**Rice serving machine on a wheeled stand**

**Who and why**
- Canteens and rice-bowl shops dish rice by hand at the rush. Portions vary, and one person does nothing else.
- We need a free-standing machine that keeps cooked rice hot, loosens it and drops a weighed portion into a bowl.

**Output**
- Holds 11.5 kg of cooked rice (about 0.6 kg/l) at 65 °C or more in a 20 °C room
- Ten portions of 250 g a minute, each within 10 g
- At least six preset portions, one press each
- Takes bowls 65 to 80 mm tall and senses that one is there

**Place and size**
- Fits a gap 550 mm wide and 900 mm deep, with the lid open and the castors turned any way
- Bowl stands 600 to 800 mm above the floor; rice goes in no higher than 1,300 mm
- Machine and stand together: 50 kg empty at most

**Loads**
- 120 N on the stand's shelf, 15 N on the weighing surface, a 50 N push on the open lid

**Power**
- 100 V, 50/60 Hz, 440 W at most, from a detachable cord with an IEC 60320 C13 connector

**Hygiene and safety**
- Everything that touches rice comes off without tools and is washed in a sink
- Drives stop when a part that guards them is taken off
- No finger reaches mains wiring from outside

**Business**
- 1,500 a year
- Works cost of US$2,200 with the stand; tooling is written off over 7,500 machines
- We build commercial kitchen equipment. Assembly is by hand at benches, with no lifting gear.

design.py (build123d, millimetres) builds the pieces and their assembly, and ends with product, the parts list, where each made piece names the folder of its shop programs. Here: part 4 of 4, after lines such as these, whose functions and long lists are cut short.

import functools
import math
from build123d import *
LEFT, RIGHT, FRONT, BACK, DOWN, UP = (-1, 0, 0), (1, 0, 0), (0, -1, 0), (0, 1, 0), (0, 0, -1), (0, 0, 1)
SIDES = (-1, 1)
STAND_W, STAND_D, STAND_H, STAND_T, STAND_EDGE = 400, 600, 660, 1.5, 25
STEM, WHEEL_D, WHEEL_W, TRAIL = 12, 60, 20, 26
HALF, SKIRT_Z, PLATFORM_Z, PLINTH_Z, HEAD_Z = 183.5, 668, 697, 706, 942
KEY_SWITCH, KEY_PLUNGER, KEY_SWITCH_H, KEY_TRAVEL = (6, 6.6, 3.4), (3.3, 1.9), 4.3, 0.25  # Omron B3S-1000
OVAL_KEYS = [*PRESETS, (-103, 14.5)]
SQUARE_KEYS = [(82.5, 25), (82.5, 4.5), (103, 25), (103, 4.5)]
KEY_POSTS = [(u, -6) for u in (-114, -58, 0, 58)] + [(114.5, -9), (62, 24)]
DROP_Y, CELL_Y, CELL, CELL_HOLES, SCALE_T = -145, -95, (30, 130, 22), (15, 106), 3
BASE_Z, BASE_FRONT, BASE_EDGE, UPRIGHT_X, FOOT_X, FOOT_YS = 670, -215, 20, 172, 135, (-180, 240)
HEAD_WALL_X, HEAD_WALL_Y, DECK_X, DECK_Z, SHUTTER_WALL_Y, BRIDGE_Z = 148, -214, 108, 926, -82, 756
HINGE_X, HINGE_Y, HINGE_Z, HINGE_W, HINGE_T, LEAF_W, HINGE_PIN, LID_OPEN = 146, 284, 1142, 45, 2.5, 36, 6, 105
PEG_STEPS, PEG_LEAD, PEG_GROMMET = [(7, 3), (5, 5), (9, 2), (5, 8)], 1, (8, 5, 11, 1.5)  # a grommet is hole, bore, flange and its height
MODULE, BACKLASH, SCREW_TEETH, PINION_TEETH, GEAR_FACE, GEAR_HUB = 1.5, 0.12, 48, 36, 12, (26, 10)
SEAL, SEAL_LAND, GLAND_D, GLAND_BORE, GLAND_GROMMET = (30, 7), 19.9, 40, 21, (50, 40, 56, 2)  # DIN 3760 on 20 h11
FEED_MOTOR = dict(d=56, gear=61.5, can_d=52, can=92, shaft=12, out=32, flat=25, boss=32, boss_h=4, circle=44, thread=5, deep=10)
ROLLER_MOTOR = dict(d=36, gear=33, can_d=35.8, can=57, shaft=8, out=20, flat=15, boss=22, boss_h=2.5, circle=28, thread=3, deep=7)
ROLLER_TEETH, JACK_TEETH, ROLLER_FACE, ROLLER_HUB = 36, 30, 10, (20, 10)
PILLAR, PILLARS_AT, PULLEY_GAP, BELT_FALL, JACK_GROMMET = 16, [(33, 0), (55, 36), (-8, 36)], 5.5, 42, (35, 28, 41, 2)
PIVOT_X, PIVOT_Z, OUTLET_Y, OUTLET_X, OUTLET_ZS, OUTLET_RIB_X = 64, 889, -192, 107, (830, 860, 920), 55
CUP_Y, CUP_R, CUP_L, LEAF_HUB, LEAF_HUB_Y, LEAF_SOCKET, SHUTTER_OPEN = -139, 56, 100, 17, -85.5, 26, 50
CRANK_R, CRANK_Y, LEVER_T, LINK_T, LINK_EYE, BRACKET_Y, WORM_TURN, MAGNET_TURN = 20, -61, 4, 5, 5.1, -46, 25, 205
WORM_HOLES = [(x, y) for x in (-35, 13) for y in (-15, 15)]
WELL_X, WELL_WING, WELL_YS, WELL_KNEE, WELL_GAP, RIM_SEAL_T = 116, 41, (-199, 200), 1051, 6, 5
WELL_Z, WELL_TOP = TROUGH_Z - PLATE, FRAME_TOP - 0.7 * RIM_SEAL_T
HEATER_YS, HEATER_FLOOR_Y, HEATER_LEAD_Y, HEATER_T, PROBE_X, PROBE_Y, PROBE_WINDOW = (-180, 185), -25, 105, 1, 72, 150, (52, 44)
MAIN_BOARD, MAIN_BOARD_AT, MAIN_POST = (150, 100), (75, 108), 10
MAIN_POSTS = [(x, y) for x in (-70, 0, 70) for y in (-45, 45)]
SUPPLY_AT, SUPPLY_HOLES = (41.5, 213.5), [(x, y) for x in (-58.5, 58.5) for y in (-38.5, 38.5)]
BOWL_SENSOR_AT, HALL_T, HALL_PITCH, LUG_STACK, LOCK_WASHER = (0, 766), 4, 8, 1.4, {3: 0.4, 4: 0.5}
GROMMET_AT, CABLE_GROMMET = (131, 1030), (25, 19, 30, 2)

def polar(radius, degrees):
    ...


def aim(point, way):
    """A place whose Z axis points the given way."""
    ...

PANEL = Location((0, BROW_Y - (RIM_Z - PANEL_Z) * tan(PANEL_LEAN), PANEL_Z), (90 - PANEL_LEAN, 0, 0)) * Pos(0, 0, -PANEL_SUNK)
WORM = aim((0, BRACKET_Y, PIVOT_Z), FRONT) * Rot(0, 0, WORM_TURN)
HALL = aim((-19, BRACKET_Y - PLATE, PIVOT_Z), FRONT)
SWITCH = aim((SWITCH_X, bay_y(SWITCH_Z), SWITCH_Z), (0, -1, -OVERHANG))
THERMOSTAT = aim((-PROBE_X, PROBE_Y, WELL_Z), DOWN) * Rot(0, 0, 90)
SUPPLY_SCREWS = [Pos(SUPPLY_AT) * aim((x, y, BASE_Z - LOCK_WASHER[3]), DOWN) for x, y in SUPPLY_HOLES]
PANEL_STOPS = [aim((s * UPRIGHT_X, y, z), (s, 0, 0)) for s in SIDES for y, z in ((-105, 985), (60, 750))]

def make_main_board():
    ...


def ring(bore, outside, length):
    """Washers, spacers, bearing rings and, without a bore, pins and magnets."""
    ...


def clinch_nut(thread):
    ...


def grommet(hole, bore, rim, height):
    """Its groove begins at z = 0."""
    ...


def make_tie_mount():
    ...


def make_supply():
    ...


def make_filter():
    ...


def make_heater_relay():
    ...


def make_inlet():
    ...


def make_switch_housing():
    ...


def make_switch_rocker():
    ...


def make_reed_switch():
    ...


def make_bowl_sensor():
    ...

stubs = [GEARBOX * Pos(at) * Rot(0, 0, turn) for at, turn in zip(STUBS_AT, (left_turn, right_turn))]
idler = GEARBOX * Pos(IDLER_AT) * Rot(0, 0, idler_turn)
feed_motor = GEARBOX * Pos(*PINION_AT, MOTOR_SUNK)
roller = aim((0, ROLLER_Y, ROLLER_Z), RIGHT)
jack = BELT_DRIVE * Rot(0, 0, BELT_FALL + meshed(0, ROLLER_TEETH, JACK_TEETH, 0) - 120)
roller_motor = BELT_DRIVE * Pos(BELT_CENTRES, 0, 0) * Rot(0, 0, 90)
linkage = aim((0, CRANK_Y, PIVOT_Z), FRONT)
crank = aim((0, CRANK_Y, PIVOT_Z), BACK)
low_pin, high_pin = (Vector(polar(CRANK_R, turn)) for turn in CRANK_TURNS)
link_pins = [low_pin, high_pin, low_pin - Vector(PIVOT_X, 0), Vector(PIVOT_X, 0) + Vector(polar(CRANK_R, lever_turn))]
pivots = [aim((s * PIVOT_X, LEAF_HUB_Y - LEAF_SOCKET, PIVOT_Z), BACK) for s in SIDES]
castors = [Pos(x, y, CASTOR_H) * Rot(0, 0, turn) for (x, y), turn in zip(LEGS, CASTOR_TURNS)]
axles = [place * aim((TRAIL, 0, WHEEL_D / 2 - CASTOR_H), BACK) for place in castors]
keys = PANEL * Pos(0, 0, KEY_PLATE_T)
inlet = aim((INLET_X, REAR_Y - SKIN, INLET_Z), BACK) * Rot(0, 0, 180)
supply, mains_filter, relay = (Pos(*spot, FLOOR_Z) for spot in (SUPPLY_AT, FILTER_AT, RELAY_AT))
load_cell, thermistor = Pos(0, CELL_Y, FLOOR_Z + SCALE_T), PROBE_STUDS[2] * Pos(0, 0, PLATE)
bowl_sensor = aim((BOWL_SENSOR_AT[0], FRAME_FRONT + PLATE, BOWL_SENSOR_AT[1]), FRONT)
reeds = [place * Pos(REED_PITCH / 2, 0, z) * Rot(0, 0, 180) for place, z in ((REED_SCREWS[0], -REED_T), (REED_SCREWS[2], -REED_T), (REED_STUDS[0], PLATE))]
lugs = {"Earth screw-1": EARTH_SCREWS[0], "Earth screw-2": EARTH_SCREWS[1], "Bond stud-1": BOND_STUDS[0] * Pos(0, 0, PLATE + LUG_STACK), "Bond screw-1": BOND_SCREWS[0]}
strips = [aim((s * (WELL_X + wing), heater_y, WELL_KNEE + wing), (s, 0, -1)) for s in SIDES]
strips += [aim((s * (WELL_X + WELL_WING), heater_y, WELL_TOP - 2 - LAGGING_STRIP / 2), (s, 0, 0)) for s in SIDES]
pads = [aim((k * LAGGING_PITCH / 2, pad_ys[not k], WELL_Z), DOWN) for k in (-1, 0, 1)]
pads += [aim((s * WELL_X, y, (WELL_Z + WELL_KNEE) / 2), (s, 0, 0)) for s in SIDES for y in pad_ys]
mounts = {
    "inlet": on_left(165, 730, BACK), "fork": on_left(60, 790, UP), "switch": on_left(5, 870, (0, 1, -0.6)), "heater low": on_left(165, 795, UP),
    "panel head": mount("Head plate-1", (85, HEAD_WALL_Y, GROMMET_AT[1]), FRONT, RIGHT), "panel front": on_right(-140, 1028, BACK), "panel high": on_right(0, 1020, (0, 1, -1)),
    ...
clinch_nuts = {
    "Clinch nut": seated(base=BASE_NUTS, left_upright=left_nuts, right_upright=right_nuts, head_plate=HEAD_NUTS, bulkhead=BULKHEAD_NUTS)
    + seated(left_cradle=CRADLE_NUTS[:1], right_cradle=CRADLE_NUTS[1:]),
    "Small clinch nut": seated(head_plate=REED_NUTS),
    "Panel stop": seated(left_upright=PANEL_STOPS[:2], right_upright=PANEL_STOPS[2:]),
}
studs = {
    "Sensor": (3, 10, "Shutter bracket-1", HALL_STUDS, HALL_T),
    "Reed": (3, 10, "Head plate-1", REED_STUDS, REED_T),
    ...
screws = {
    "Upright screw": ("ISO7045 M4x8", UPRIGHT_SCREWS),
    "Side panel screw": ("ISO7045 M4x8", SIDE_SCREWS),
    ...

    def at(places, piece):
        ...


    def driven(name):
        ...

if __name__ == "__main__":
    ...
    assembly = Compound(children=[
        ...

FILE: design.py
        Pos(*MAIN_BOARD_AT, BASE_Z + MAIN_POST) * make_main_board(),  # Main board-1
        supply * make_supply(),  # Power supply-1
        mains_filter * make_filter(),  # Mains filter-1
        relay * make_heater_relay(),  # Heater relay-1
        inlet * make_inlet(),  # Mains inlet-1

        *at([place * Pos(0, 0, -LOCK_WASHER[4]) for place in lugs.values()], ring(4.3, 8, LOCK_WASHER[4])),  # Earth lock washer
        *at([place * Pos(0, 0, -LOCK_WASHER[3]) for place in SUPPLY_SCREWS], ring(3.2, 6, LOCK_WASHER[3])),  # Supply lock washer
        SWITCH * make_switch_housing(),  # Power switch-1
        SWITCH * make_switch_rocker(),  # Switch rocker-1
        *at(reeds, make_reed_switch()),  # Reed switch
        bowl_sensor * make_bowl_sensor(),  # Bowl sensor-1
        aim((GROMMET_AT[0], HEAD_WALL_Y, GROMMET_AT[1]), BACK) * grommet(*CABLE_GROMMET),  # Grommet-1
        *at([place for place, _ in mounts.values()], make_tie_mount()),  # Tie mount
        *at([seat for seat, _ in clinch_nuts["Clinch nut"]], clinch_nut(4)),  # Clinch nut
        *at([seat for seat, _ in clinch_nuts["Small clinch nut"]], clinch_nut(3)),  # Small clinch nut
        *at(PANEL_STOPS, ring(3, 4.2, 10)),  # Panel stop
        *driven("Upright screw"),  # Upright screw
        *driven("Side panel screw"),  # Side panel screw
        *driven("Head plate screw"),  # Head plate screw
        *driven("Bulkhead screw"),  # Bulkhead screw
        *driven("Bridge screw"),  # Bridge screw
        *driven("Rim screw"),  # Rim screw
        *driven("Rear panel screw"),  # Rear panel screw
        *driven("Hinge bracket screw"),  # Hinge bracket screw
        *driven("Hinge leaf screw"),  # Hinge leaf screw
        *driven("Platform screw"),  # Platform screw
        *driven("Surround screw"),  # Surround screw
        *driven("Front cover screw"),  # Front cover screw
        *driven("Shutter bracket screw"),  # Shutter bracket screw
        *driven("Shutter motor screw"),  # Shutter motor screw
        *driven("Crank set screw"),  # Crank set screw
        *driven("Gearbox screw"),  # Gearbox screw
        *driven("Housing screw"),  # Housing screw
        *driven("Feed motor screw"),  # Feed motor screw
        *driven("Feed pinion set screw"),  # Feed pinion set screw
        *driven("Roller motor screw"),  # Roller motor screw
        *driven("Jack housing screw"),  # Jack housing screw
        *driven("Jack pinion set screw"),  # Jack pinion set screw
        *driven("Pulley set screw"),  # Pulley set screw
        *driven("Pillar screw"),  # Pillar screw
        *driven("Cell screw"),  # Cell screw
        *driven("Load plate screw"),  # Load plate screw
        *driven("Overload screw"),  # Overload screw
        *driven("Supply screw"),  # Supply screw
        *driven("Filter screw"),  # Filter screw
        *driven("Relay screw"),  # Relay screw
        *driven("Earth screw"),  # Earth screw
        *driven("Bond screw"),  # Bond screw
        *driven("Main board screw"),  # Main board screw
        *driven("Key board screw"),  # Key board screw
        *driven("Reed switch screw"),  # Reed switch screw
        *driven("Bowl sensor screw"),  # Bowl sensor screw
    ])

    STEEL, CREAM, BLUE, ORANGE, NATURAL = "stainless steel", "#dedbc8 plastic", "#9dbfd8 plastic", "#f29c1f plastic", "#f1f0ea plastic"
    SS304, SS303, SS430, ACETAL = "stainless steel 304", "stainless steel 303", "stainless steel 430", "acetal (POM)"

    def made(material, finish, *names):
        return {name: {"folder": name.lower().replace(" ", "_"), "material": material, "finish": finish} for name in names}

    def bought(name, material, finish, grams, *threads):
        return {"bought": name, "material": material, "finish": finish, "grams": grams, "threads": list(threads)}

    def thread(d, start, end, male=False):
        return {"male": male, "d": d, "pitch": {3: 0.5, 4: 0.7, 5: 0.8, 6: 1, 12: 1.75}[d], "from": start, "to": end}

    def tapped(d, points, z0, z1):
        return [thread(d, (x, y, z0), (x, y, z1)) for x, y in points]

    def face_holes(motor):
        return tapped(motor["thread"], [polar(motor["circle"] / 2, 45 + 90 * k) for k in range(4)], 0, -motor["deep"])

    castor = "swivel castor 60 x 20, M12 stem, side brake, 50 kg"
    foot = "rubber buffer 25 x 10 with a stud M6 x 18 at each end, 28 kg"
    feed_unit = "DC gear motor 24 V 2.2 A, planetary 51:1, 56 mm, 60 rpm, 5 N m"
    roller_unit = "DC gear motor 24 V 1 A, planetary 19:1, 36 mm, 300 rpm, 0.6 N m"
    shutter_unit = "DC gear motor 24 V 0.6 A, self-locking worm, 60 rpm, 1 N m"
    sealed_bearing = "ball bearing 608-2RS, 8 x 22 x 7, stainless, food-grade grease"
    tactile = "sealed tactile switch Omron B3S-1000, 6 x 6.6 x 4.3, 1.57 N, 24 V 50 mA"
    rocker = "rocker switch 21 x 24, cut-out 19.2 x 22, 2-pole, 10 A, 125 V"
    pieces = {
        **made(SS304, STEEL, "Stand top", "Shelf", "Leg", "Leg insert", "Rim", "Hinge bracket", "Hinge leaf", "Nut plate", "Head plate", "Left cradle", "Right cradle"),
        **made(SS304, STEEL, "Left side panel", "Right side panel", "Rear panel", "Bulkhead", "Shutter bracket", "Shutter shaft", "Shutter lever"),
        **made(SS430, STEEL, "Base", "Left upright", "Right upright", "Cable bridge", "Belt plate"),
        **made(SS303, STEEL, "Hinge pin", "Lid peg", "Left drive stub", "Right drive stub", "Gland", "Roller shaft", "Jackshaft", "Jack pinion", "Shutter crank"),
        **made("steel C45", "blackened steel", "Screw gear", "Idler", "Feed pinion"),
        **made("aluminium 6061-T6", "aluminium", "Gear cover", "Gear housing", "Jack housing"),
        **made("aluminium 5052-H32", "aluminium", "Well", "Well front", "Well rear", "Load plate", "Cell spacer", "Key plate"),
        **made("ABS", CREAM, "Lid", "Front cover", "Platform", "Corner post"),
        **made("ABS V0", CREAM, "Surround"),
        **made("PP", "#a9c6cd plastic", "Tray"),
        **made("PP", BLUE, "Shutter frame", "Left leaf", "Right leaf"),
        **made("PP", NATURAL, "Hopper", "Trough", "Chute", "Claw roller", "Roller hood", "Inner lid", "Magnet cap"),
        **made(ACETAL, "white plastic", "Left feed screw", "Right feed screw", "Deck spacer", "Roller bush", "Roller gear", "Long link", "Cross link"),
        **made("acrylic", "#1c1416 plastic", "Sensor window"),
        **made("PET", "white plastic", "Overlay"),
        **made("PET", "clear", "Membrane"),
        **made("PET", "#33203f plastic", "Display filter"),
        **made("ABS", ORANGE, "Oval key"),
        **made("ABS", "#c9cbd0 plastic", "Square key"),
        "Set key": {"folder": "square_key", "material": "ABS", "finish": ORANGE},
        **made("silicone", "white rubber", "Lid gasket"),
        **made("foam", "grey foam", "Lagging", "Wall lagging", "End lagging"),  # melamine foam, for 150 C
        **made("foam", "white foam", "Rim seal"),  # closed-cell silicone foam
        **made("FR4", "green", "Main board", "Key board"),
        "Castor head": bought(castor, "zinc steel", "chrome", 85, thread(STEM, (0, 0, 0), (0, 0, 18), True)),
        "Castor fork": bought(castor, "zinc steel", "chrome", 110),
        "Castor wheel": bought(castor, "PA6", "#c9c0a0 plastic", 50),
        "Foot": bought(foot, "rubber", "black rubber", 4),
        "Foot stud": bought(foot, "zinc steel", "zinc steel", 10, thread(6, (0, 0, 0), (0, 0, 18), True)),
        "Foot lower stud": bought(foot, "zinc steel", "zinc steel", 10, thread(6, (0, 0, 0), (0, 0, 18), True)),
        "Grip": bought("recessed snap-in grip 100 x 41", "PA6", "black plastic", 26),
        "Feed motor": bought(feed_unit, "steel and zinc", "grey zinc steel", 1700, *face_holes(FEED_MOTOR)),
        "Feed motor shaft": bought(feed_unit, "steel C45", "steel", 35),
        "Roller motor": bought(roller_unit, "steel and zinc", "grey zinc steel", 367, *face_holes(ROLLER_MOTOR)),
        "Roller motor shaft": bought(roller_unit, "steel C45", "steel", 11),
        "Shutter motor": bought(shutter_unit, "zinc alloy", "zinc alloy", 390, *tapped(4, WORM_HOLES, 0, -6)),
        "Shutter motor shaft": bought(shutter_unit, "steel", "steel", 19),
        "Pulley": bought("timing pulley HTD 3M, 30 teeth, 9 mm belt, bore 8", "aluminium 6061", "aluminium", 24, thread(4, (4, 0, 3.75), (10, 0, 3.75))),
        "Belt": {**bought("timing belt round-tooth 3 mm, 9 wide, endless, 351 long, 117 teeth", "rubber", "black rubber", 7), "flexible": True},
        "Pillar": bought("hexagon standoff M4 x 16, female", "stainless steel", STEEL, 4, *tapped(4, [(0, 0)], 0, PILLAR)),
        "Shaft seal": bought("rotary shaft seal 20 x 30 x 7, type A, food-grade FKM, stainless spring", "rubber FKM", "black rubber", 6),
        "Leaf bush": bought("flanged plain bush 12 x 14 x 6, flange 20, plastic", "PA6", "dark grey plastic", 0.6),
        "Shutter bush": bought("flanged plain bush 8 x 10 x 5.5, flange 15, plastic", "PA6", "dark grey plastic", 0.4),
        "Link screw": bought("shoulder screw 5 x 6, M4 x 4, stainless", "stainless steel", STEEL, 3, thread(4, (0, 0, 0), (0, 0, -LEVER_T), True)),
        "Parallel key": bought("parallel key DIN 6885 A 4 x 4 x 16", "steel C45", "steel", 2),
        "Thumb screw": bought("knurled thumb screw M4 x 8, with collar, head 16 x 9.5, stainless", "stainless steel", STEEL, 8.5, thread(4, (0, 0, 0), (0, 0, -8), True)),
        "Roller pin": bought("grooved pin ISO 8740 3 x 20, stainless", "stainless steel", STEEL, 1.1),
        "Shim": bought("shim ring 12 x 17 x 1", "steel", "steel", 1),
        **{f"{name} lock washer": bought(f"serrated lock washer DIN 6798 A {bore}, stainless", "stainless steel", STEEL, grams) for name, bore, grams in (("Earth", 4.3, 0.12), ("Motor", 4.3, 0.12), ("Supply", 3.2, 0.055))},
        "Well spacer": bought("spacer sleeve 4.3 x 10 x 6, steatite", "ceramic", "white ceramic", 1),
        "Grommet": bought("rubber grommet for a 25 hole, bore 19, 2 mm sheet", "rubber", "black rubber", 3),
        **{
            f"{name} grommet": bought(f"silicone grommet for a {size[0]} hole, bore {size[1]}, 2 mm sheet", "silicone", "white rubber", grams)
            for name, size, grams in (("Gland", GLAND_GROMMET, 7), ("Jack", JACK_GROMMET, 4), ("Lid", PEG_GROMMET, 0.3))
        },
        "Tie mount": bought("self-adhesive cable tie mount 19 x 19", "PA6", "white plastic", 1),
        "Load cell": bought("single-point load cell 10 kg, 130 x 30 x 22", "aluminium", "aluminium", 180, *tapped(6, [(x * CELL_HOLES[0] / 2, y * CELL_HOLES[1] / 2) for x in SIDES for y in SIDES], 0, CELL[2])),
        "Power supply": bought("enclosed power supply 24 V 150 W, 6.5 A, 159 x 97 x 30", "aluminium", "aluminium", 480, *tapped(3, SUPPLY_HOLES, 0, 3)),
        "Mains filter": bought("mains filter 250 V 6 A, 6.3 mm tabs", "tinned steel", "tin", 110),
        "Heater relay": bought("solid state relay, zero-crossing, 240 V 10 A, 24 V DC control", "potted plastic on aluminium", "white plastic", 103),
        "Mains inlet": bought("IEC appliance inlet C14, 10 A, with fuse T 6.3 A, snap-in, 2 mm panel", "PA6", "black plastic", 17),
        "Power switch": bought(rocker, "PA6", "black plastic", 7),
        "Switch rocker": bought(rocker, "PC", "#a02820 plastic", 2),
        "Key switch": bought(tactile, "PA6", "black plastic", 0.25),
        "Key switch plunger": bought(tactile, "PA6", "white plastic", 0.05),
        "Heater": bought("self-adhesive silicone heater mat 100 V 300 W with thermal fuse 121 C", "silicone", "#b5482a rubber", 230),
        "Thermostat": bought("bimetal disc thermostat, 95 C, opens when hot, 10 A", "phenolic", "black plastic", 6),
        "Thermistor": bought("NTC thermistor 10 k in an M3 ring lug, with leads", "tinned brass", "tin", 2),
        "Reed switch": bought("reed switch 100 V 0.5 A, 10 to 15 AT, flat housing 23 x 14, with leads", "PBT", "black plastic", 3),
        "Shutter sensor": bought("two-channel Hall sensor 5 V, 28 x 10, with leads", "PBT", "black plastic", 4),
        "Bowl sensor": bought("infrared proximity sensor 24 V, NPN, 300 mm, with leads", "PBT", "black plastic", 20, *tapped(3, [(-11, 0), (11, 0)], 0, 7)),
        **{f"{name} bearing {half}": {"bought": f"BEARING {size}"} for name, size in (("Stub", 6804), ("Feed", 6001)) for half in ("inner", "outer")},
        "Jack bearing inner": bought(sealed_bearing, "hardened stainless steel", STEEL, 4),
        "Jack bearing outer": bought(sealed_bearing, "hardened stainless steel", STEEL, 8),
        **{name: {"bought": standard} for name, standard in {
            "Hinge washer": "NYLON M6", "Gland O-ring": "ORING 36.5x2.5", "Interlock magnet": "MAGNET 10x5", "Crank magnet": "MAGNET 6x3", "Stub O-ring": "ORING 9.5x1.5",
            "Key board standoff": "STANDOFF M3x8", "Housing dowel": "ISO2338 6x20", "Leaf O-ring": "ORING 9.5x1.5",
        }.items()},
        **{name: {"bought": standard, "material": "hardened stainless steel", "finish": STEEL} for name, standard in {  # the grade that clinches into stainless sheet
            "Clinch nut": "CLINCH M4", "Small clinch nut": "CLINCH M3", "Panel stop": "STANDOFF M3x10", "Main board standoff": "STANDOFF M3x10",
            **{f"{name} stud": f"STUD M{size}x{length}" for name, (size, length, sheet, *_) in studs.items() if not sheet.startswith("Well")},
        }.items()},
        **{name: {"bought": standard, "material": STEEL, "finish": STEEL} for name, standard in {
            "Foot nut": "ISO4032 M6", "Stand nut": "ISO4032 M6", "Overload nut": "ISO4032 M4", "Hinge clip": "DIN6799 5",
            **{f"{name} stud": f"STUD M{size}x{length}" for name, (size, length, sheet, *_) in studs.items() if sheet.startswith("Well")},
            **{f"{name} nut": f"ISO10511 M{size}" for name, (size, *_, stack) in studs.items() if stack},
            **{name: standard for name, (standard, _) in screws.items()},
        }.items()},
    }

    def copies(name, count):
        return [f"{name}-{k}" for k in range(1, count + 1)]

    def axis_of(place):
        return tuple(place.z_axis.direction)

    def hinge(name, place, on="frame", **more):
        return {"name": name, "type": "hinge", "on": on, "moves": name, "at": tuple(place.position), "axis": axis_of(place), **more}

    def put(names, way=None, travel=30):
        return {"put": [names] if isinstance(names, str) else names, **({"from": tuple(way), "travel": travel} if way else {})}

    def lead_in(names, *path):
        return {**put(names), "path": list(path)}

    def fasten(name):
        """A step for each way from which these screws are driven."""
        standard, places = screws[name]
        ways = {}
        for k in range(1, len(places) + 1):
            ways.setdefault(tuple(round(v, 6) for v in axis_of(places[k - 1])), []).append(f"{name}-{k}")
        return [put(names, way, float(standard.split("x")[1]) + 4) for way, names in ways.items()]

    def clinched(sheet):
        """A sheet, and what is pressed into it before it is fitted."""
        ways = {}
        for name, seats in clinch_nuts.items():
            for k, (seat, owner) in enumerate(seats, 1):
                if owner == sheet:
                    ways.setdefault(tuple(round(-v if name == "Panel stop" else v, 6) for v in axis_of(seat)), []).append(f"{name}-{k}")
        return [put(sheet), *[put(names, way, 12) for way, names in ways.items()], *studded(sheet)]

    def studded(sheet):
        return [put(copies(f"{name} stud", len(places)), -places[0].z_axis.direction, length + 2) for name, (_, length, owner, places, _) in studs.items() if owner == sheet]

    def nutted(name):
        places = studs[name][3]
        return put(copies(f"{name} nut", len(places)), axis_of(places[0]), 12)

    def bearings(name, numbers, way):
        return [put([f"{name} bearing inner-{k}", f"{name} bearing outer-{k}"], way, 80) for k in numbers]

    def stick_mounts(owner):
        return [put(f"Tie mount-{k}", axis_of(place), 10) for k, (place, on) in enumerate(mounts.values(), 1) if on == owner]

    def group(name, *steps):
        return {"group": name, "steps": list(steps)}

    def screw_body(k, side):
        return [f"{side} feed screw-1", f"{side} drive stub-1", *[f"{name}-{k}" for name in ("Stub O-ring", "Stub bearing inner", "Parallel key", "Screw gear", "Shim", "Feed bearing inner")]]

    corners, hands = range(1, 5), [(1, "Left"), (2, "Right")]
    key_caps = [*copies("Oval key", len(OVAL_KEYS)), *copies("Square key", 3), "Set key-1"]
    bodies = {
        "frame": [],  # with the tray and load plate, which sink 0.3 on the load cell, and the switch's rocker
        "lid": [
            "Lid-1", "Inner lid-1", "Lid gasket-1", "Interlock magnet-1", "Magnet cap-1", *copies("Hinge leaf", 2), *copies("Nut plate", 2),
            *copies("Hinge leaf screw", 4), *copies("Lid peg", 4), *copies("Lid grommet", 4),
        ],
        "left screw": screw_body(1, "Left"),
        "right screw": screw_body(2, "Right"),
        "idler": ["Idler-1", "Feed bearing inner-3", "Feed bearing inner-4"],
        "feed drive": ["Feed motor shaft-1", "Feed pinion-1", "Feed pinion set screw-1"],
        "roller": ["Roller shaft-1", "Claw roller-1", "Roller gear-1", "Roller pin-1"],
        "jackshaft": ["Jackshaft-1", "Jack pinion-1", "Jack pinion set screw-1", "Pulley-2", "Pulley set screw-2", *copies("Jack bearing inner", 2)],
        "roller drive": ["Roller motor shaft-1", "Pulley-1", "Pulley set screw-1"],
        "shutter drive": ["Shutter motor shaft-1", "Shutter crank-1", "Crank set screw-1", "Crank magnet-1", *copies("Link screw", 2)],
        "left leaf": ["Left leaf-1", "Shutter shaft-1", "Leaf O-ring-1", "Shutter lever-1", "Link screw-3"],
        "right leaf": ["Right leaf-1", "Shutter shaft-2", "Leaf O-ring-2", "Shutter lever-2", "Link screw-4"],
        "long link": ["Long link-1"],
        "cross link": ["Cross link-1"],
        **{f"key {k}": [cap, f"Key switch plunger-{k}"] for k, cap in enumerate(key_caps, 1)},
        **{f"swivel {k}": [f"Castor fork-{k}"] for k in corners},
        **{f"wheel {k}": [f"Castor wheel-{k}"] for k in corners},
    }

    joins = [
        *[[f"Leg-{k}", other, "weld"] for k in corners for other in ("Stand top-1", "Shelf-1", f"Leg insert-{k}")],  # TIG
        *[[f"Shutter lever-{k}", f"Shutter shaft-{k}", "weld"] for k in (1, 2)],  # TIG, clocked to the square in a jig
        ["Well front-1", "Well-1", "weld"], ["Well rear-1", "Well-1", "weld"],  # TIG, watertight all round
        *[[name, "Base-1", "press"] for name in copies("Main board standoff", len(MAIN_POSTS))],
        *[[name, "Key plate-1", "press"] for name in copies("Key board standoff", len(KEY_POSTS))],
        *[[name, "Key board-1", "solder"] for name in copies("Key switch", len(key_caps))],
        *[[f"Tie mount-{k}", owner, "glue"] for k, (_, owner) in enumerate(mounts.values(), 1)],
        ["Membrane-1", "Overlay-1", "glue"], ["Rim seal-1", "Rim-1", "glue"], ["End lagging-1", "Well front-1", "glue"], ["End lagging-2", "Well rear-1", "glue"],
        ["Overlay-1", "Key plate-1", "glue"], ["Display filter-1", "Key plate-1", "glue"], ["Key plate-1", "Front cover-1", "glue"], ["Sensor window-1", "Surround-1", "glue"],
        *[[name, "Heater-1", "glue"] for name in ("Well-1", *copies("Lagging", len(strips)), *copies("Wall lagging", len(pads)))],
        ["Lid gasket-1", "Inner lid-1", "press"],  # pinched in its groove, and peeled out for washing
        *[[f"Lid peg-{k}", other, how] for k in corners for other, how in (("Lid-1", "press"), (f"Lid grommet-{k}", "snap"))],
        ["Crank magnet-1", "Shutter crank-1", "glue"],
        ["Magnet cap-1", "Inner lid-1", "weld"], ["Magnet cap-2", "Hopper-1", "weld"], ["Magnet cap-3", "Shutter frame-1", "weld"],  # ultrasonic
        *[[f"{name}-{k}", sheet, "press"] for name, seats in clinch_nuts.items() for k, (_, sheet) in enumerate(seats, 1)],
        *[[stud, sheet, "press"] for name, (_, _, sheet, places, _) in studs.items() for stud in copies(f"{name} stud", len(places))],
        ["Grip-1", "Left side panel-1", "snap"], ["Grip-2", "Right side panel-1", "snap"], ["Mains inlet-1", "Base-1", "snap"],
        ["Power switch-1", "Surround-1", "snap"], ["Shutter frame-1", "Head plate-1", "snap"],
        *[[name, "Gear cover-1", "press"] for name in (*copies("Gland", 2), *copies("Housing dowel", 2))],
        *[[f"Shaft seal-{k}", f"Gland-{k}", "press"] for k in (1, 2)],
        *[[f"{name} bearing inner-{k}", f"{side} drive stub-1", "press"] for name in ("Stub", "Feed") for k, side in hands],
        *[[f"Feed bearing inner-{k}", "Idler-1", "press"] for k in (3, 4)],
        *[[f"Jack bearing inner-{k}", "Jackshaft-1", "press"] for k in (1, 2)],
        ["Left feed screw-1", "Stub O-ring-1", "press"], ["Right feed screw-1", "Stub O-ring-2", "press"],  # a hand pulls them off the rings
        ["Roller pin-1", "Roller shaft-1", "press"], ["Claw roller-1", "Roller shaft-1", "overmould"],
        *[[f"{name} bush-{k}", seat, "press"] for name, seat in (("Leaf", "Head plate-1"), ("Shutter", "Shutter bracket-1")) for k in (1, 2)],
        ["Left leaf-1", "Leaf O-ring-1", "press"], ["Right leaf-1", "Leaf O-ring-2", "press"],  # pushed on by hand and kept there by the frame
        ["Tray-1", "Load plate-1", "rests"], ["Hopper-1", "Rim-1", "rests"], ["Trough-1", "Well-1", "rests"],
    ]

    joints = [
        hinge("feed drive", feed_motor * Rot(180, 0, 0)), hinge("idler", idler), hinge("right screw", stubs[1]), hinge("left screw", stubs[0]),
        hinge("roller drive", roller_motor), hinge("jackshaft", jack), hinge("roller", roller),
        hinge("shutter drive", crank, range=[0, SHUTTER_OPEN]), hinge("left leaf", pivots[0]), hinge("right leaf", pivots[1]),
        hinge("long link", linkage * Pos(low_pin), "shutter drive"), hinge("cross link", linkage * Pos(high_pin), "shutter drive"),
        hinge("lid", aim((0, HINGE_Y, HINGE_Z), LEFT), range=[0, LID_OPEN], holds_by="hand"),  # stays open on its stop, past centre
        *[{**hinge(f"key {k}", keys * aim((u, v, 0), DOWN), range=[0, KEY_TRAVEL]), "type": "slide"} for k, (u, v) in enumerate(OVAL_KEYS + SQUARE_KEYS, 1)],
        *[hinge(f"swivel {k}", place) for k, place in enumerate(castors, 1)],
        *[hinge(f"wheel {k}", place, f"swivel {k}") for k, place in enumerate(axles, 1)],
    ]

    stand_steps = [
        *[group(f"leg {k}", put(f"Leg-{k}"), put(f"Leg insert-{k}", DOWN)) for k in corners],
        put("Stand top-1"), *[put(f"@leg {k}", DOWN) for k in corners], put("Shelf-1", DOWN, 220),
        *[put([f"Castor {part}-{k}" for part in ("head", "fork", "wheel")], DOWN) for k in corners],
    ]
    base_steps = [
        *clinched("Base-1"), put(copies("Main board standoff", len(MAIN_POSTS)), DOWN),
        *[put([f"Foot-{k}", f"Foot stud-{k}", f"Foot lower stud-{k}"], DOWN) for k in corners], put(copies("Foot nut", 4), UP),
        group("left upright", *clinched("Left upright-1")), group("right upright", *clinched("Right upright-1")),
        put("@left upright", UP), put("@right upright", UP), *fasten("Upright screw"),
        put("Cable bridge-1", BACK, 15), *fasten("Bridge screw"), put("Bowl sensor-1", FRONT), *fasten("Bowl sensor screw"),
        *[step for owner in ("Base-1", "Left upright-1", "Right upright-1", "Cable bridge-1") for step in stick_mounts(owner)],
        put("Cell spacer-1", UP), put("Load cell-1", UP), *fasten("Cell screw"), *fasten("Overload screw"), put("Overload nut-1", DOWN),
        lead_in("Platform-1", (0, 0, 32), (0, -330, 0)), *fasten("Platform screw"),
    ]
    head_steps = [
        *[group(f"leaf shaft {k}", put(f"Shutter shaft-{k}"), put(f"Shutter lever-{k}", BACK)) for k in (1, 2)],
        group(
            "shutter drive", *clinched("Shutter bracket-1"), put(copies("Shutter bush", 2), FRONT),
            put("Shutter sensor-1", FRONT), nutted("Sensor"),
            put(["Shutter motor-1", "Shutter motor shaft-1"], BACK), put(copies("Motor lock washer", 4), FRONT), *fasten("Shutter motor screw"), put("Shutter crank-1", FRONT), *fasten("Crank set screw"),
            put("Crank magnet-1", FRONT), put("@leaf shaft 1", FRONT), put("@leaf shaft 2", FRONT), put(["Long link-1", "Cross link-1"], FRONT), put(copies("Link screw", 4), FRONT),
        ),
        group(
            "head", *clinched("Head plate-1"), put(copies("Leaf bush", 2), BACK), put("Grommet-1", FRONT), put("@shutter drive", BACK, 40), *fasten("Shutter bracket screw"),
            put(copies("Reed switch", 2), FRONT), *fasten("Reed switch screw"), put("Reed switch-3", DOWN), nutted("Reed"),
            *stick_mounts("Head plate-1"), *stick_mounts("Shutter bracket-1"),
        ),
        put("@head", FRONT, 200), *fasten("Head plate screw"),
        group("surround", put("Surround-1"), put("Sensor window-1", BACK, 60)), put("@surround", FRONT, 300), put(copies("Surround screw", 4), BACK, 130),
        put("Cell spacer-2", UP), put("Load plate-1", UP), *fasten("Load plate screw"),
        put(["Power switch-1", "Switch rocker-1"], axis_of(SWITCH)), put("Front cover-1", FRONT, 130), *fasten("Front cover screw"),
        group(
            "key panel", put("Key plate-1"), put(copies("Key board standoff", len(KEY_POSTS)), axis_of(PANEL)), put("Display filter-1", -PANEL.z_axis.direction),
            group("key board", put("Key board-1"), put([*copies("Key switch", len(key_caps)), *copies("Key switch plunger", len(key_caps))], axis_of(PANEL))),
            put("@key board", -PANEL.z_axis.direction), *fasten("Key board screw"), put(key_caps, axis_of(PANEL)), put("Overlay-1", axis_of(PANEL)), put("Membrane-1", axis_of(PANEL)),
        ),
        put("@key panel", FRONT, 50),
    ]
    feed_steps = [  # bearings are pressed on their shafts by the inner ring and slip into their seats; the seals go on last
        *[
            group(
                f"stub {k}", put(f"{side} drive stub-1"), *bearings("Stub", (k,), FRONT), put(f"Parallel key-{k}", stubs[k - 1].x_axis.direction, 10),
                put(f"Screw gear-{k}", BACK, 40), put(f"Shim-{k}", BACK), *bearings("Feed", (k,), BACK),
            )
            for k, side in hands
        ],
        group("idler", put("Idler-1"), *bearings("Feed", (3,), BACK), *bearings("Feed", (4,), FRONT)),
        *[group(f"gland {k}", put(f"Gland-{k}"), put(f"Shaft seal-{k}", FRONT)) for k in (1, 2)],
        group(
            "gearbox", put("Gear cover-1"), put(copies("Housing dowel", 2), BACK),
            put(["Feed motor-1", "Feed motor shaft-1"], FRONT, 45), *fasten("Feed motor screw"), put("Feed pinion-1", BACK), *fasten("Feed pinion set screw"),
            put("@idler", BACK, 45), put("@stub 2", BACK, 115), put("@stub 1", BACK, 115), put("Gear housing-1", BACK, 45), *fasten("Housing screw"),
            put("@gland 1", FRONT, 70), put("@gland 2", FRONT, 70), put(copies("Stub O-ring", 2), FRONT, 12),
        ),
        group("bulkhead", *clinched("Bulkhead-1"), put("@gearbox", BACK, 170), *fasten("Gearbox screw")),
        group("jackshaft", put("Jackshaft-1"), *bearings("Jack", (1,), LEFT), *bearings("Jack", (2,), RIGHT), put("Jack housing-1", LEFT, 50)),
        group(
            "roller drive", put("Belt plate-1"), put("@jackshaft", LEFT), *fasten("Jack housing screw"),
            put(["Roller motor-1", "Roller motor shaft-1"], LEFT), *fasten("Roller motor screw"), put(copies("Pulley", 2), RIGHT), *fasten("Pulley set screw"), put("Belt-1", RIGHT),
        ),
        group("tub", put("Well-1"), put("Well front-1", FRONT), put("Well rear-1", BACK)),
        *[group(f"cradle {k}", *clinched(f"{side} cradle-1")) for k, side in hands],
        group(  # built on the bench, where a straight driver reaches every screw
            "feed unit", put("@tub"), *studded("Well-1"), *studded("Well rear-1"), put(copies("Gland grommet", 2), BACK), put("Jack grommet-1", RIGHT), put("Heater-1", DOWN, 220),
            *[put(f"{name}-{k}", axis_of(place)) for name, places in (("Wall lagging", pads), ("Lagging", strips)) for k, place in enumerate(places, 1)],
            put("End lagging-1", FRONT), put("End lagging-2", BACK), put(["Thermostat-1", "Thermistor-1"], DOWN), nutted("Probe"),
            put("@cradle 2", UP, 220), put(copies("Pillar", 3), RIGHT), put("@roller drive", RIGHT, 130), *fasten("Pillar screw"),
            lead_in("Jack pinion-1", (-40, 0, 0), (0, 0, 210)), *fasten("Jack pinion set screw"),
            put(copies("Well spacer", 4), BACK), put("@bulkhead", BACK, 160), nutted("Well"), put(copies("Gland O-ring", 2), FRONT, 45),
            put("Earth lock washer-3", DOWN), nutted("Bond"), put("Earth lock washer-4", FRONT), *fasten("Bond screw"),
        ),
        put("Deck spacer-1", UP, 230), put("@feed unit", UP, 345), *fasten("Bulkhead screw"), put("@cradle 1", UP, 225), nutted("Deck"),
    ]
    electric_steps = [  # earth and bond screws are tightened once their lugs lie under them
        put("Power supply-1", UP), put(copies("Supply lock washer", 4), DOWN), *fasten("Supply screw"), put("Mains filter-1", UP), *fasten("Filter screw"), put("Heater relay-1", UP), *fasten("Relay screw"),
        put("Mains inlet-1", BACK, 40), put(copies("Earth lock washer", 2), UP), *fasten("Earth screw"), put("Main board-1", UP), *fasten("Main board screw"),
    ]
    casing_steps = [
        put("Left side panel-1", LEFT, 40), put("Right side panel-1", RIGHT, 40), *fasten("Side panel screw"), put("Grip-1", LEFT), put("Grip-2", RIGHT),
        put(copies("Corner post", 2), BACK, 40), put("Rear panel-1", BACK), *fasten("Rear panel screw"),
        group("rim", put("Rim-1"), put("Rim seal-1", DOWN)), put("@rim", UP), *fasten("Rim screw"), put(copies("Hinge bracket", 2), BACK), *fasten("Hinge bracket screw"),
    ]
    food_steps = [
        group("trough", put("Trough-1"), put("Left feed screw-1", UP, 80), put("Right feed screw-1", UP, 80)), lead_in("@trough", (0, -46, 0), (0, 0, 230)),
        lead_in("Chute-1", (0, 0, 120), (0, 10, 0), (0, 0, 145)),
        group(
            "roller", put("Roller shaft-1"), put("Claw roller-1", LEFT, 180), put("Roller bush-1", LEFT), put("Roller bush-2", RIGHT, 45), put("Roller gear-1", RIGHT), put("Roller pin-1", FRONT),
        ),
        put("@roller", UP, 230), put("Roller hood-1", UP, 185), put(copies("Thumb screw", 2), UP),  # the gear rolls into mesh as the roller drops in
        group("hopper", put("Hopper-1"), put("Interlock magnet-2", UP), put("Magnet cap-2", UP)), put("@hopper", UP, 165),
        put(copies("Leaf O-ring", 2), FRONT), put("Left leaf-1", FRONT), put("Right leaf-1", FRONT),
        group("shutter frame", put("Shutter frame-1"), put("Interlock magnet-3", BACK), put("Magnet cap-3", BACK)), put("@shutter frame", FRONT, 150),
        lead_in("Tray-1", (0, 0, 10), (0, -240, 0)),
        group(
            "lid", put("Lid-1"), put(copies("Lid peg", 4), DOWN), put(copies("Nut plate", 2), FRONT), put(copies("Hinge leaf", 2), BACK), *fasten("Hinge leaf screw"),
            group("inner lid", put("Inner lid-1"), put("Interlock magnet-1", UP), put("Magnet cap-1", UP), put("Lid gasket-1", DOWN), put(copies("Lid grommet", 4), UP)),
            put("@inner lid", DOWN, 45),
        ),
        put("@lid", UP), put(copies("Hinge washer", 4), BACK), put("Hinge pin-1", LEFT, 55), put("Hinge pin-2", RIGHT, 55), put(copies("Hinge clip", 4), BACK, 15),
    ]

    def end(on, by, place, point, out, row=None, pitch=None):
        """A wire end, given in the frame of the unit that it lies on."""
        turn = Location((0, 0, 0), place.orientation)
        spread = {"row": tuple((turn * Pos(row)).position)} if row else {}
        return {"on": on, "by": by, "at": tuple((place * Pos(point)).position), "out": tuple((turn * Pos(out)).position), **spread, **({"pitch": pitch} if pitch else {})}

    def socket(ref, board="Main board-1"):
        return {"board": board, "ref": ref}

    def lug(on, out):
        return {"on": on, "by": "ring M4", "at": tuple((lugs[on] * Pos(0, 0, -LUG_STACK)).position), "out": out, "row": axis_of(lugs[on])}

    def motor_tabs(name, place, motor):
        return end(name, "spade 4.8", place, (0, 0, -motor["gear"] - motor["can"] - 3), DOWN, RIGHT, 0.66 * motor["can_d"])

    def heater_lead(y):
        return end("Heater-1", "lead", Pos(-PROBE_X, HEATER_LEAD_Y, WELL_Z), (0, y, -5), DOWN)

    def terminals(first, count):
        return end("Power supply-1", "screw", supply, (-76, 9.5 * (4 - first - (count - 1) / 2), 15.5), LEFT, FRONT, 9.5)

    # Each harness is laid as soon as its ends are there; the feed unit's are plugged through the hand holes
    laid_after = {
        "Main board screw-6": ["Earth", "Supply earth", "24 V", "Heater control", "Bowl sensor", "Load cell"],
        "Head plate screw-4": ["Shutter motor", "Shutter sensor"], "Power switch-1": ["Mains"], "@key panel": ["Key panel and interlock"],
        "Bond screw-1": ["Well earth", "Heater lead"], "Deck nut-4": ["Supply and heater", "Feed motor", "Roller motor", "Thermistor"],
    }

    def harness(name, ends, runs, wires, loose={}, **more):
        passed = [point for run in runs for point in (run["via"] if isinstance(run, dict) else run)]
        ties = {
            key: {"tie": f"Tie mount-{k}", "at": tuple((place * Pos(0, 0, 8)).position), "along": tuple(place.y_axis.direction)}
            for k, (key, (place, _)) in enumerate(mounts.items(), 1) if key in passed
        }
        return {"name": name, "after": next(step for step, names in laid_after.items() if name in names), "ends": ends, "holds": {**ties, **loose}, "runs": runs, "wires": wires, **more}

    def covered(cover, *via):
        return {"via": list(via), "cover": cover}

    def straight(size, amps, *cores):
        """Wires from a plug to a unit: net, the plug's pin and colour, in the order of the unit's pins."""
        return [[net, f"plug.{pin}", f"unit.{k}", f"{size} {colour}", amps] for k, (net, pin, colour) in enumerate(cores, 1)]

    # Supply rails
    #   100 V, 4.4 A: inlet with a 6.3 A fuse, two-pole switch, filter; from there the 24 V supply, and the heater behind relay and thermostat
    #   24 V, 6.5 A: enclosed supply to J1, fused 5 A; the drivers get it through relay K1, which the lid, hopper and shutter frame reeds (J6) hold in series
    #   24 V, 0.5 A: fused branch for the reeds, the heater relay (J7) and the bowl sensor (J9)
    #   5 V, 0.5 A: step-down U5, for the processor, key board (J11), load cell (J5, converter U6), shutter sensor (J8) and thermistor (J10)
    # Motors: feed 2.2 A, limit 2.9 A (U2, J2); roller 1 A, limit 1.6 A (U3, J3); shutter 0.6 A, limit 1.1 A (U4, J4)
    # Gate U8 lets feed and roller run only while the shutter sensor reads shut; the processor reads the drivers' rail to find a welded relay
    LIVE, NEUTRAL, EARTH = "AWG18 black", "AWG18 white", "AWG18 green-yellow"
    switch_tabs = {name: tuple((SWITCH * Pos(x, y, -19)).position) for name, x, y in (("L", -5.5, 4), ("N", 5.5, 4), ("L1", -5.5, -4), ("N1", 5.5, -4))}
    harnesses = [
        harness(
            "Mains",
            {
                "in": end("Mains inlet-1", "spade 6.3", inlet, (0, -6, -28), DOWN, RIGHT, 14), "filter": end("Mains filter-1", "spade 6.3", mains_filter, (0, -29, 18), FRONT, RIGHT, 16),
                "rocker": {**end("Power switch-1", "spade 4.8", SWITCH, (0, 0, -19), DOWN), "pins": switch_tabs},
            },
            [["in", 105, "inlet", 140, "fork", 105, "switch", 85, "rocker"], ["filter", 130, (-125, 48, 715), "fork"]],
            [["L", "in.1", "rocker.L", LIVE, 4.4], ["N", "in.2", "rocker.N", NEUTRAL, 4.4], ["L1", "rocker.L1", "filter.1", LIVE, 4.4], ["N1", "rocker.N1", "filter.2", NEUTRAL, 4.4]],
        ),
        harness(
            "Supply and heater",
            {
                "filter": end("Mains filter-1", "spade 6.3", mains_filter, (0, 29, 18), BACK, RIGHT, 16), "supply": terminals(1, 2),
                "relay": end("Heater relay-1", "screw", relay, (0, 27, 16.5), BACK, RIGHT, 25.4),
                "cut-out": end("Thermostat-1", "spade 6.3", THERMOSTAT, (-6, 0, 16), UP), "mat": heater_lead(-5),
            },
            [
                ["filter", 85, "star"], ["supply", 105, "star"], ["relay", 95, "star"], ["star", 110, "heater low", 60, "heater high"],
                ["heater high", 105, "cut-out"], ["heater high", 135, "mat"],
            ],
            [
                ["L2", "filter.1", "supply.1", LIVE, 4.4], ["N2", "filter.2", "supply.2", NEUTRAL, 4.4], ["L2", "supply.1", "relay.1", LIVE, 3],
                ["HEAT", "relay.2", "cut-out.1", "AWG18 silicone red", 3], ["N2", "supply.2", "mat.1", "AWG18 silicone white", 3],
            ],
            {"star": {"at": (-85, 185, 745), "along": UP}, "heater high": {"at": (-135, 150, 835), "along": (1, -0.3, 0.5)}},
        ),
        harness(
            "Heater lead",
            {"cut-out": end("Thermostat-1", "spade 6.3", THERMOSTAT, (6, 0, 16), UP), "mat": heater_lead(5)},
            [["cut-out", 85, (-PROBE_X, 127, 880), "mat"]], [["MAT", "cut-out.1", "mat.1", "AWG18 silicone red", 3]],
        ),
        harness("Earth", {"in": end("Mains inlet-1", "spade 6.3", inlet, (0, 9, -28), DOWN), "base": lug("Earth screw-1", BACK)}, [["in", 80, "base"]], [["PE", "in.1", "base.1", EARTH]]),
        harness("Supply earth", {"supply": terminals(3, 1), "base": lug("Earth screw-2", FRONT)}, [["supply", 55, "base"]], [["PE", "supply.1", "base.1", EARTH]]),
        harness("Well earth", {"well": lug("Bond stud-1", LEFT), "frame": lug("Bond screw-1", UP)}, [["well", 90, (-142, 175, 938), "frame"]], [["PE", "well.1", "frame.1", EARTH]]),
        harness("24 V", {"plug": socket("J1"), "unit": terminals(5, 2)}, [["unit", 145, (-52, 185, 705), (-15, 160, 730), "plug"]], straight("AWG18", 4, ("GND", 2, "blue"), ("VIN", 1, "red"))),
        harness(
            "Heater control", {"plug": socket("J7"), "unit": end("Heater relay-1", "screw", relay, (0, -27, 16.5), FRONT, RIGHT, 25.4)},
            [["unit", 115, (-35, 66, 700), (-10, 90, 722), "plug"]], straight("AWG24", 0.02, ("+24S", 1, "red"), ("SSR", 3, "grey")),
        ),
        harness(
            "Feed motor", {"plug": socket("J2"), "unit": motor_tabs("Feed motor-1", feed_motor, FEED_MOTOR)},
            [covered("twisted", "unit", 135, (10, 22, 835), "feed", 75, "plug")], straight("AWG20", 2.2, ("FEED_A", 1, "red"), ("FEED_B", 3, "black")),
        ),
        harness(
            "Roller motor", {"plug": socket("J3"), "unit": motor_tabs("Roller motor-1", roller_motor, ROLLER_MOTOR)},
            [covered("twisted", "unit", 150, (14, 2, 857), (45, 15, 805), "roll", 80, "plug")], straight("AWG22", 1, ("ROLL_A", 1, "orange"), ("ROLL_B", 2, "black")),
        ),
        harness(
            "Shutter motor", {"plug": socket("J4"), "unit": end("Shutter motor-1", "spade 2.8", WORM, (-97, 0, -16.5), LEFT, BACK, 20.8)},
            [covered("twisted", "unit", 150, (-112, -5, 822), (-96, 32, 780), "gate", 125, "plug")], straight("AWG24", 0.6, ("GATE_A", 1, "yellow"), ("GATE_B", 2, "black")),
        ),
        harness(
            "Shutter sensor", {"plug": socket("J8"), "unit": end("Shutter sensor-1", "lead", HALL, (0, -14, HALL_T / 2), FRONT, RIGHT, 1.5)},
            [covered("sleeve", "unit", 110, (-12, -44, 845), "bracket", 160, (76, -12, 840), (82, 32, 800), "hall", 85, "plug")],
            straight("AWG26", 0.02, ("+5V", 1, "red"), ("OPEN", 2, "green"), ("SHUT", 3, "white"), ("GND", 4, "black")),
        ),
        harness(
            "Bowl sensor", {"plug": socket("J9"), "unit": end("Bowl sensor-1", "lead", bowl_sensor, (15.5, 0, 8), RIGHT, UP, 1.5)},
            [["unit", 60, "bowl", 115, (100, 18, 735), (104, 45, 722), "plug"]], straight("AWG26", 0.02, ("+24S", 1, "brown"), ("BOWL", 2, "black"), ("GND", 3, "blue")),
        ),
        harness(
            "Load cell", {"plug": socket("J5"), "unit": end("Load cell-1", "lead", load_cell, (0, CELL[1] / 2, 7), BACK)},
            [["unit", 110, (15, 2, 681), "cell", 150, (120, 18, 700), (126, 45, 732), "plug"]], [],
            cables=[{
                "kind": "4x0.08 screened cable", "d": 3, "from": "plug", "to": "unit",
                "cores": [[net, str(k), str(k), colour, 0.02] for k, (net, colour) in enumerate((("EXC", "red"), ("GND", "black"), ("SIG_N", "white"), ("SIG_P", "green")), 1)],
            }],
        ),
        harness(
            "Thermistor", {"plug": socket("J10"), "unit": end("Thermistor-1", "lead", thermistor, (16, 0, 2.5), RIGHT, BACK, 1.4)},
            [covered("twisted", "unit", 105, "probe high", 90, "probe low", 115, "plug")], straight("AWG26 PTFE", 0.01, ("NTC", 1, "white"), ("GND", 2, "black")),
        ),
        harness(
            "Key panel and interlock",
            {
                "plug": socket("J11"), "unit": socket("J1", "Key board-1"), "interlock": socket("J6"),
                **{name: end(f"Reed switch-{k + 1}", "lead", reeds[k], (-11.5, -6, 4), LEFT, BACK, 1.6) for k, name in enumerate(("lid", "hopper", "frame"))},
            },
            [
                covered(
                    "sleeve", "unit", 110, (45, -235, 1045), "panel head", 135, (GROMMET_AT[0], HEAD_WALL_Y + 1, GROMMET_AT[1] - 4), "panel front",
                    150, "panel high", 130, "panel middle", 130, "panel low", 120, "plug",
                ),
                ["lid", 110, (42, -222, 1120), "reeds"], ["hopper", 75, "reeds"], covered("sleeve", "reeds", 155, (GROMMET_AT[0], HEAD_WALL_Y + 1, GROMMET_AT[1] + 4), "panel front"),
                covered("sleeve", "frame", 150, (WELL_X + 6, -178, HEAD_Z), "panel front"), ["panel low", 135, "interlock"],
            ],
            straight("AWG26", 0.15, ("+5V", 1, "red"), ("SDA", 2, "green"), ("GND", 3, "black"), ("SCL", 4, "yellow"), ("KEY_IRQ", 5, "white"))
            + [
                [net, f"interlock.{k}", lead, "AWG24 grey", 0.02]
                for k, (net, lead) in enumerate((("+24S", "lid.1"), ("LID", "lid.2"), ("LID", "hopper.1"), ("HOPPER", "hopper.2"), ("HOPPER", "frame.1"), ("SAFE", "frame.2")), 1)
            ],
        ),
    ]

    product = {
        "name": "Rice serving robot on its stand",
        "yearly": 1500,
        "pieces": pieces,
        "bodies": bodies,
        "joins": joins,
        "joints": joints,
        "stops": [
            {"joint": "lid", "at": 0, "between": ["Lid gasket-1", "Hopper-1"]}, {"joint": "lid", "at": LID_OPEN, "between": ["Hinge leaf-1", "Hinge bracket-1"]},
            *[{"joint": f"key {k}", "at": 0, "between": [cap, "Membrane-1"]} for k, cap in enumerate(key_caps, 1)],
            *[{"joint": f"key {k}", "at": KEY_TRAVEL, "between": [f"Key switch plunger-{k}", f"Key switch-{k}"]} for k, _ in enumerate(key_caps, 1)],
        ],
        "loops": [
            {"between": [bar, leaf], "at": tuple((linkage * Pos(pin)).position), "axis": BACK}
            for bar, leaf, pin in (("long link", "left leaf", link_pins[2]), ("cross link", "right leaf", link_pins[3]))
        ],

        "couples": [
            {"follows": "idler", "drive": "feed drive", "ratio": 1, "between": ["Idler-1", "Feed pinion-1"]},
            {"follows": "right screw", "drive": "idler", "ratio": -PINION_TEETH / SCREW_TEETH, "between": ["Screw gear-2", "Idler-1"]},
            {"follows": "left screw", "drive": "right screw", "ratio": -1, "between": ["Screw gear-1", "Screw gear-2"]},
            {"follows": "jackshaft", "drive": "roller drive", "between": ["Pulley-2", "Pulley-1"], "belt": "Belt-1"},
            {"follows": "roller", "drive": "jackshaft", "ratio": -JACK_TEETH / ROLLER_TEETH, "between": ["Roller gear-1", "Jack pinion-1"]},
        ],
        "drives": [
            {"joint": "feed drive", "by": ["Feed motor-1", "Feed motor shaft-1"], "rated": 5, "peak": 6.5, "speed": 360},
            {"joint": "roller drive", "by": ["Roller motor-1", "Roller motor shaft-1"], "rated": 0.6, "peak": 0.95, "speed": 1800},
            {"joint": "shutter drive", "by": ["Shutter motor-1", "Shutter motor shaft-1"], "rated": 1, "peak": 1.8, "speed": 290},
        ],
        "harnesses": harnesses,
        "tools": [{"on": f"{side} leaf-1", "at": [s * 20, CUP_Y, PIVOT_Z - CUP_R + 6], "payload_kg": 0.25} for side, s in (("Left", -1), ("Right", 1))],
        "order": [*stand_steps, group("machine", *base_steps, *electric_steps, *head_steps, *feed_steps, *casing_steps, *food_steps), put("@machine", UP), put(copies("Stand nut", 4), DOWN)],
        "show": [
            {"move": {"lid": LID_OPEN}, "seconds": 1.2},
            {"move": {"lid": 0}, "seconds": 1},
            {"move": {"key 3": KEY_TRAVEL}, "seconds": 0.1},
            {"move": {"key 3": 0}, "seconds": 0.1},
            {"move": {"feed drive": 720, "roller drive": 3600}, "seconds": 2, "steady": True},
            {"move": {"shutter drive": SHUTTER_OPEN}, "seconds": 0.4},
            {"move": {"shutter drive": 0}, "seconds": 0.4},
            {"move": {"feed drive": 900, "roller drive": 4500}, "seconds": 0.5, "steady": True},
            {"move": {"shutter drive": SHUTTER_OPEN}, "seconds": 0.4},
            {"move": {"shutter drive": 0}, "seconds": 0.4},
        ],
        "carries": [{"on": ["Trough-1", "Hopper-1"], "newtons": 113}, {"on": ["Tray-1"], "newtons": 15}, {"on": ["Shelf-1"], "newtons": 120}],
        "spec": {
            "grams": 43000,
            "size": [None, None, STAND_H + 555],
            "volts": 100, "watts": 440, "hot": {"Heater-1": 85},
            "loads": [{"joint": "lid", "newtons": 50}, {"joint": "right screw", "newton_metres": 8.7}],
        },
    }
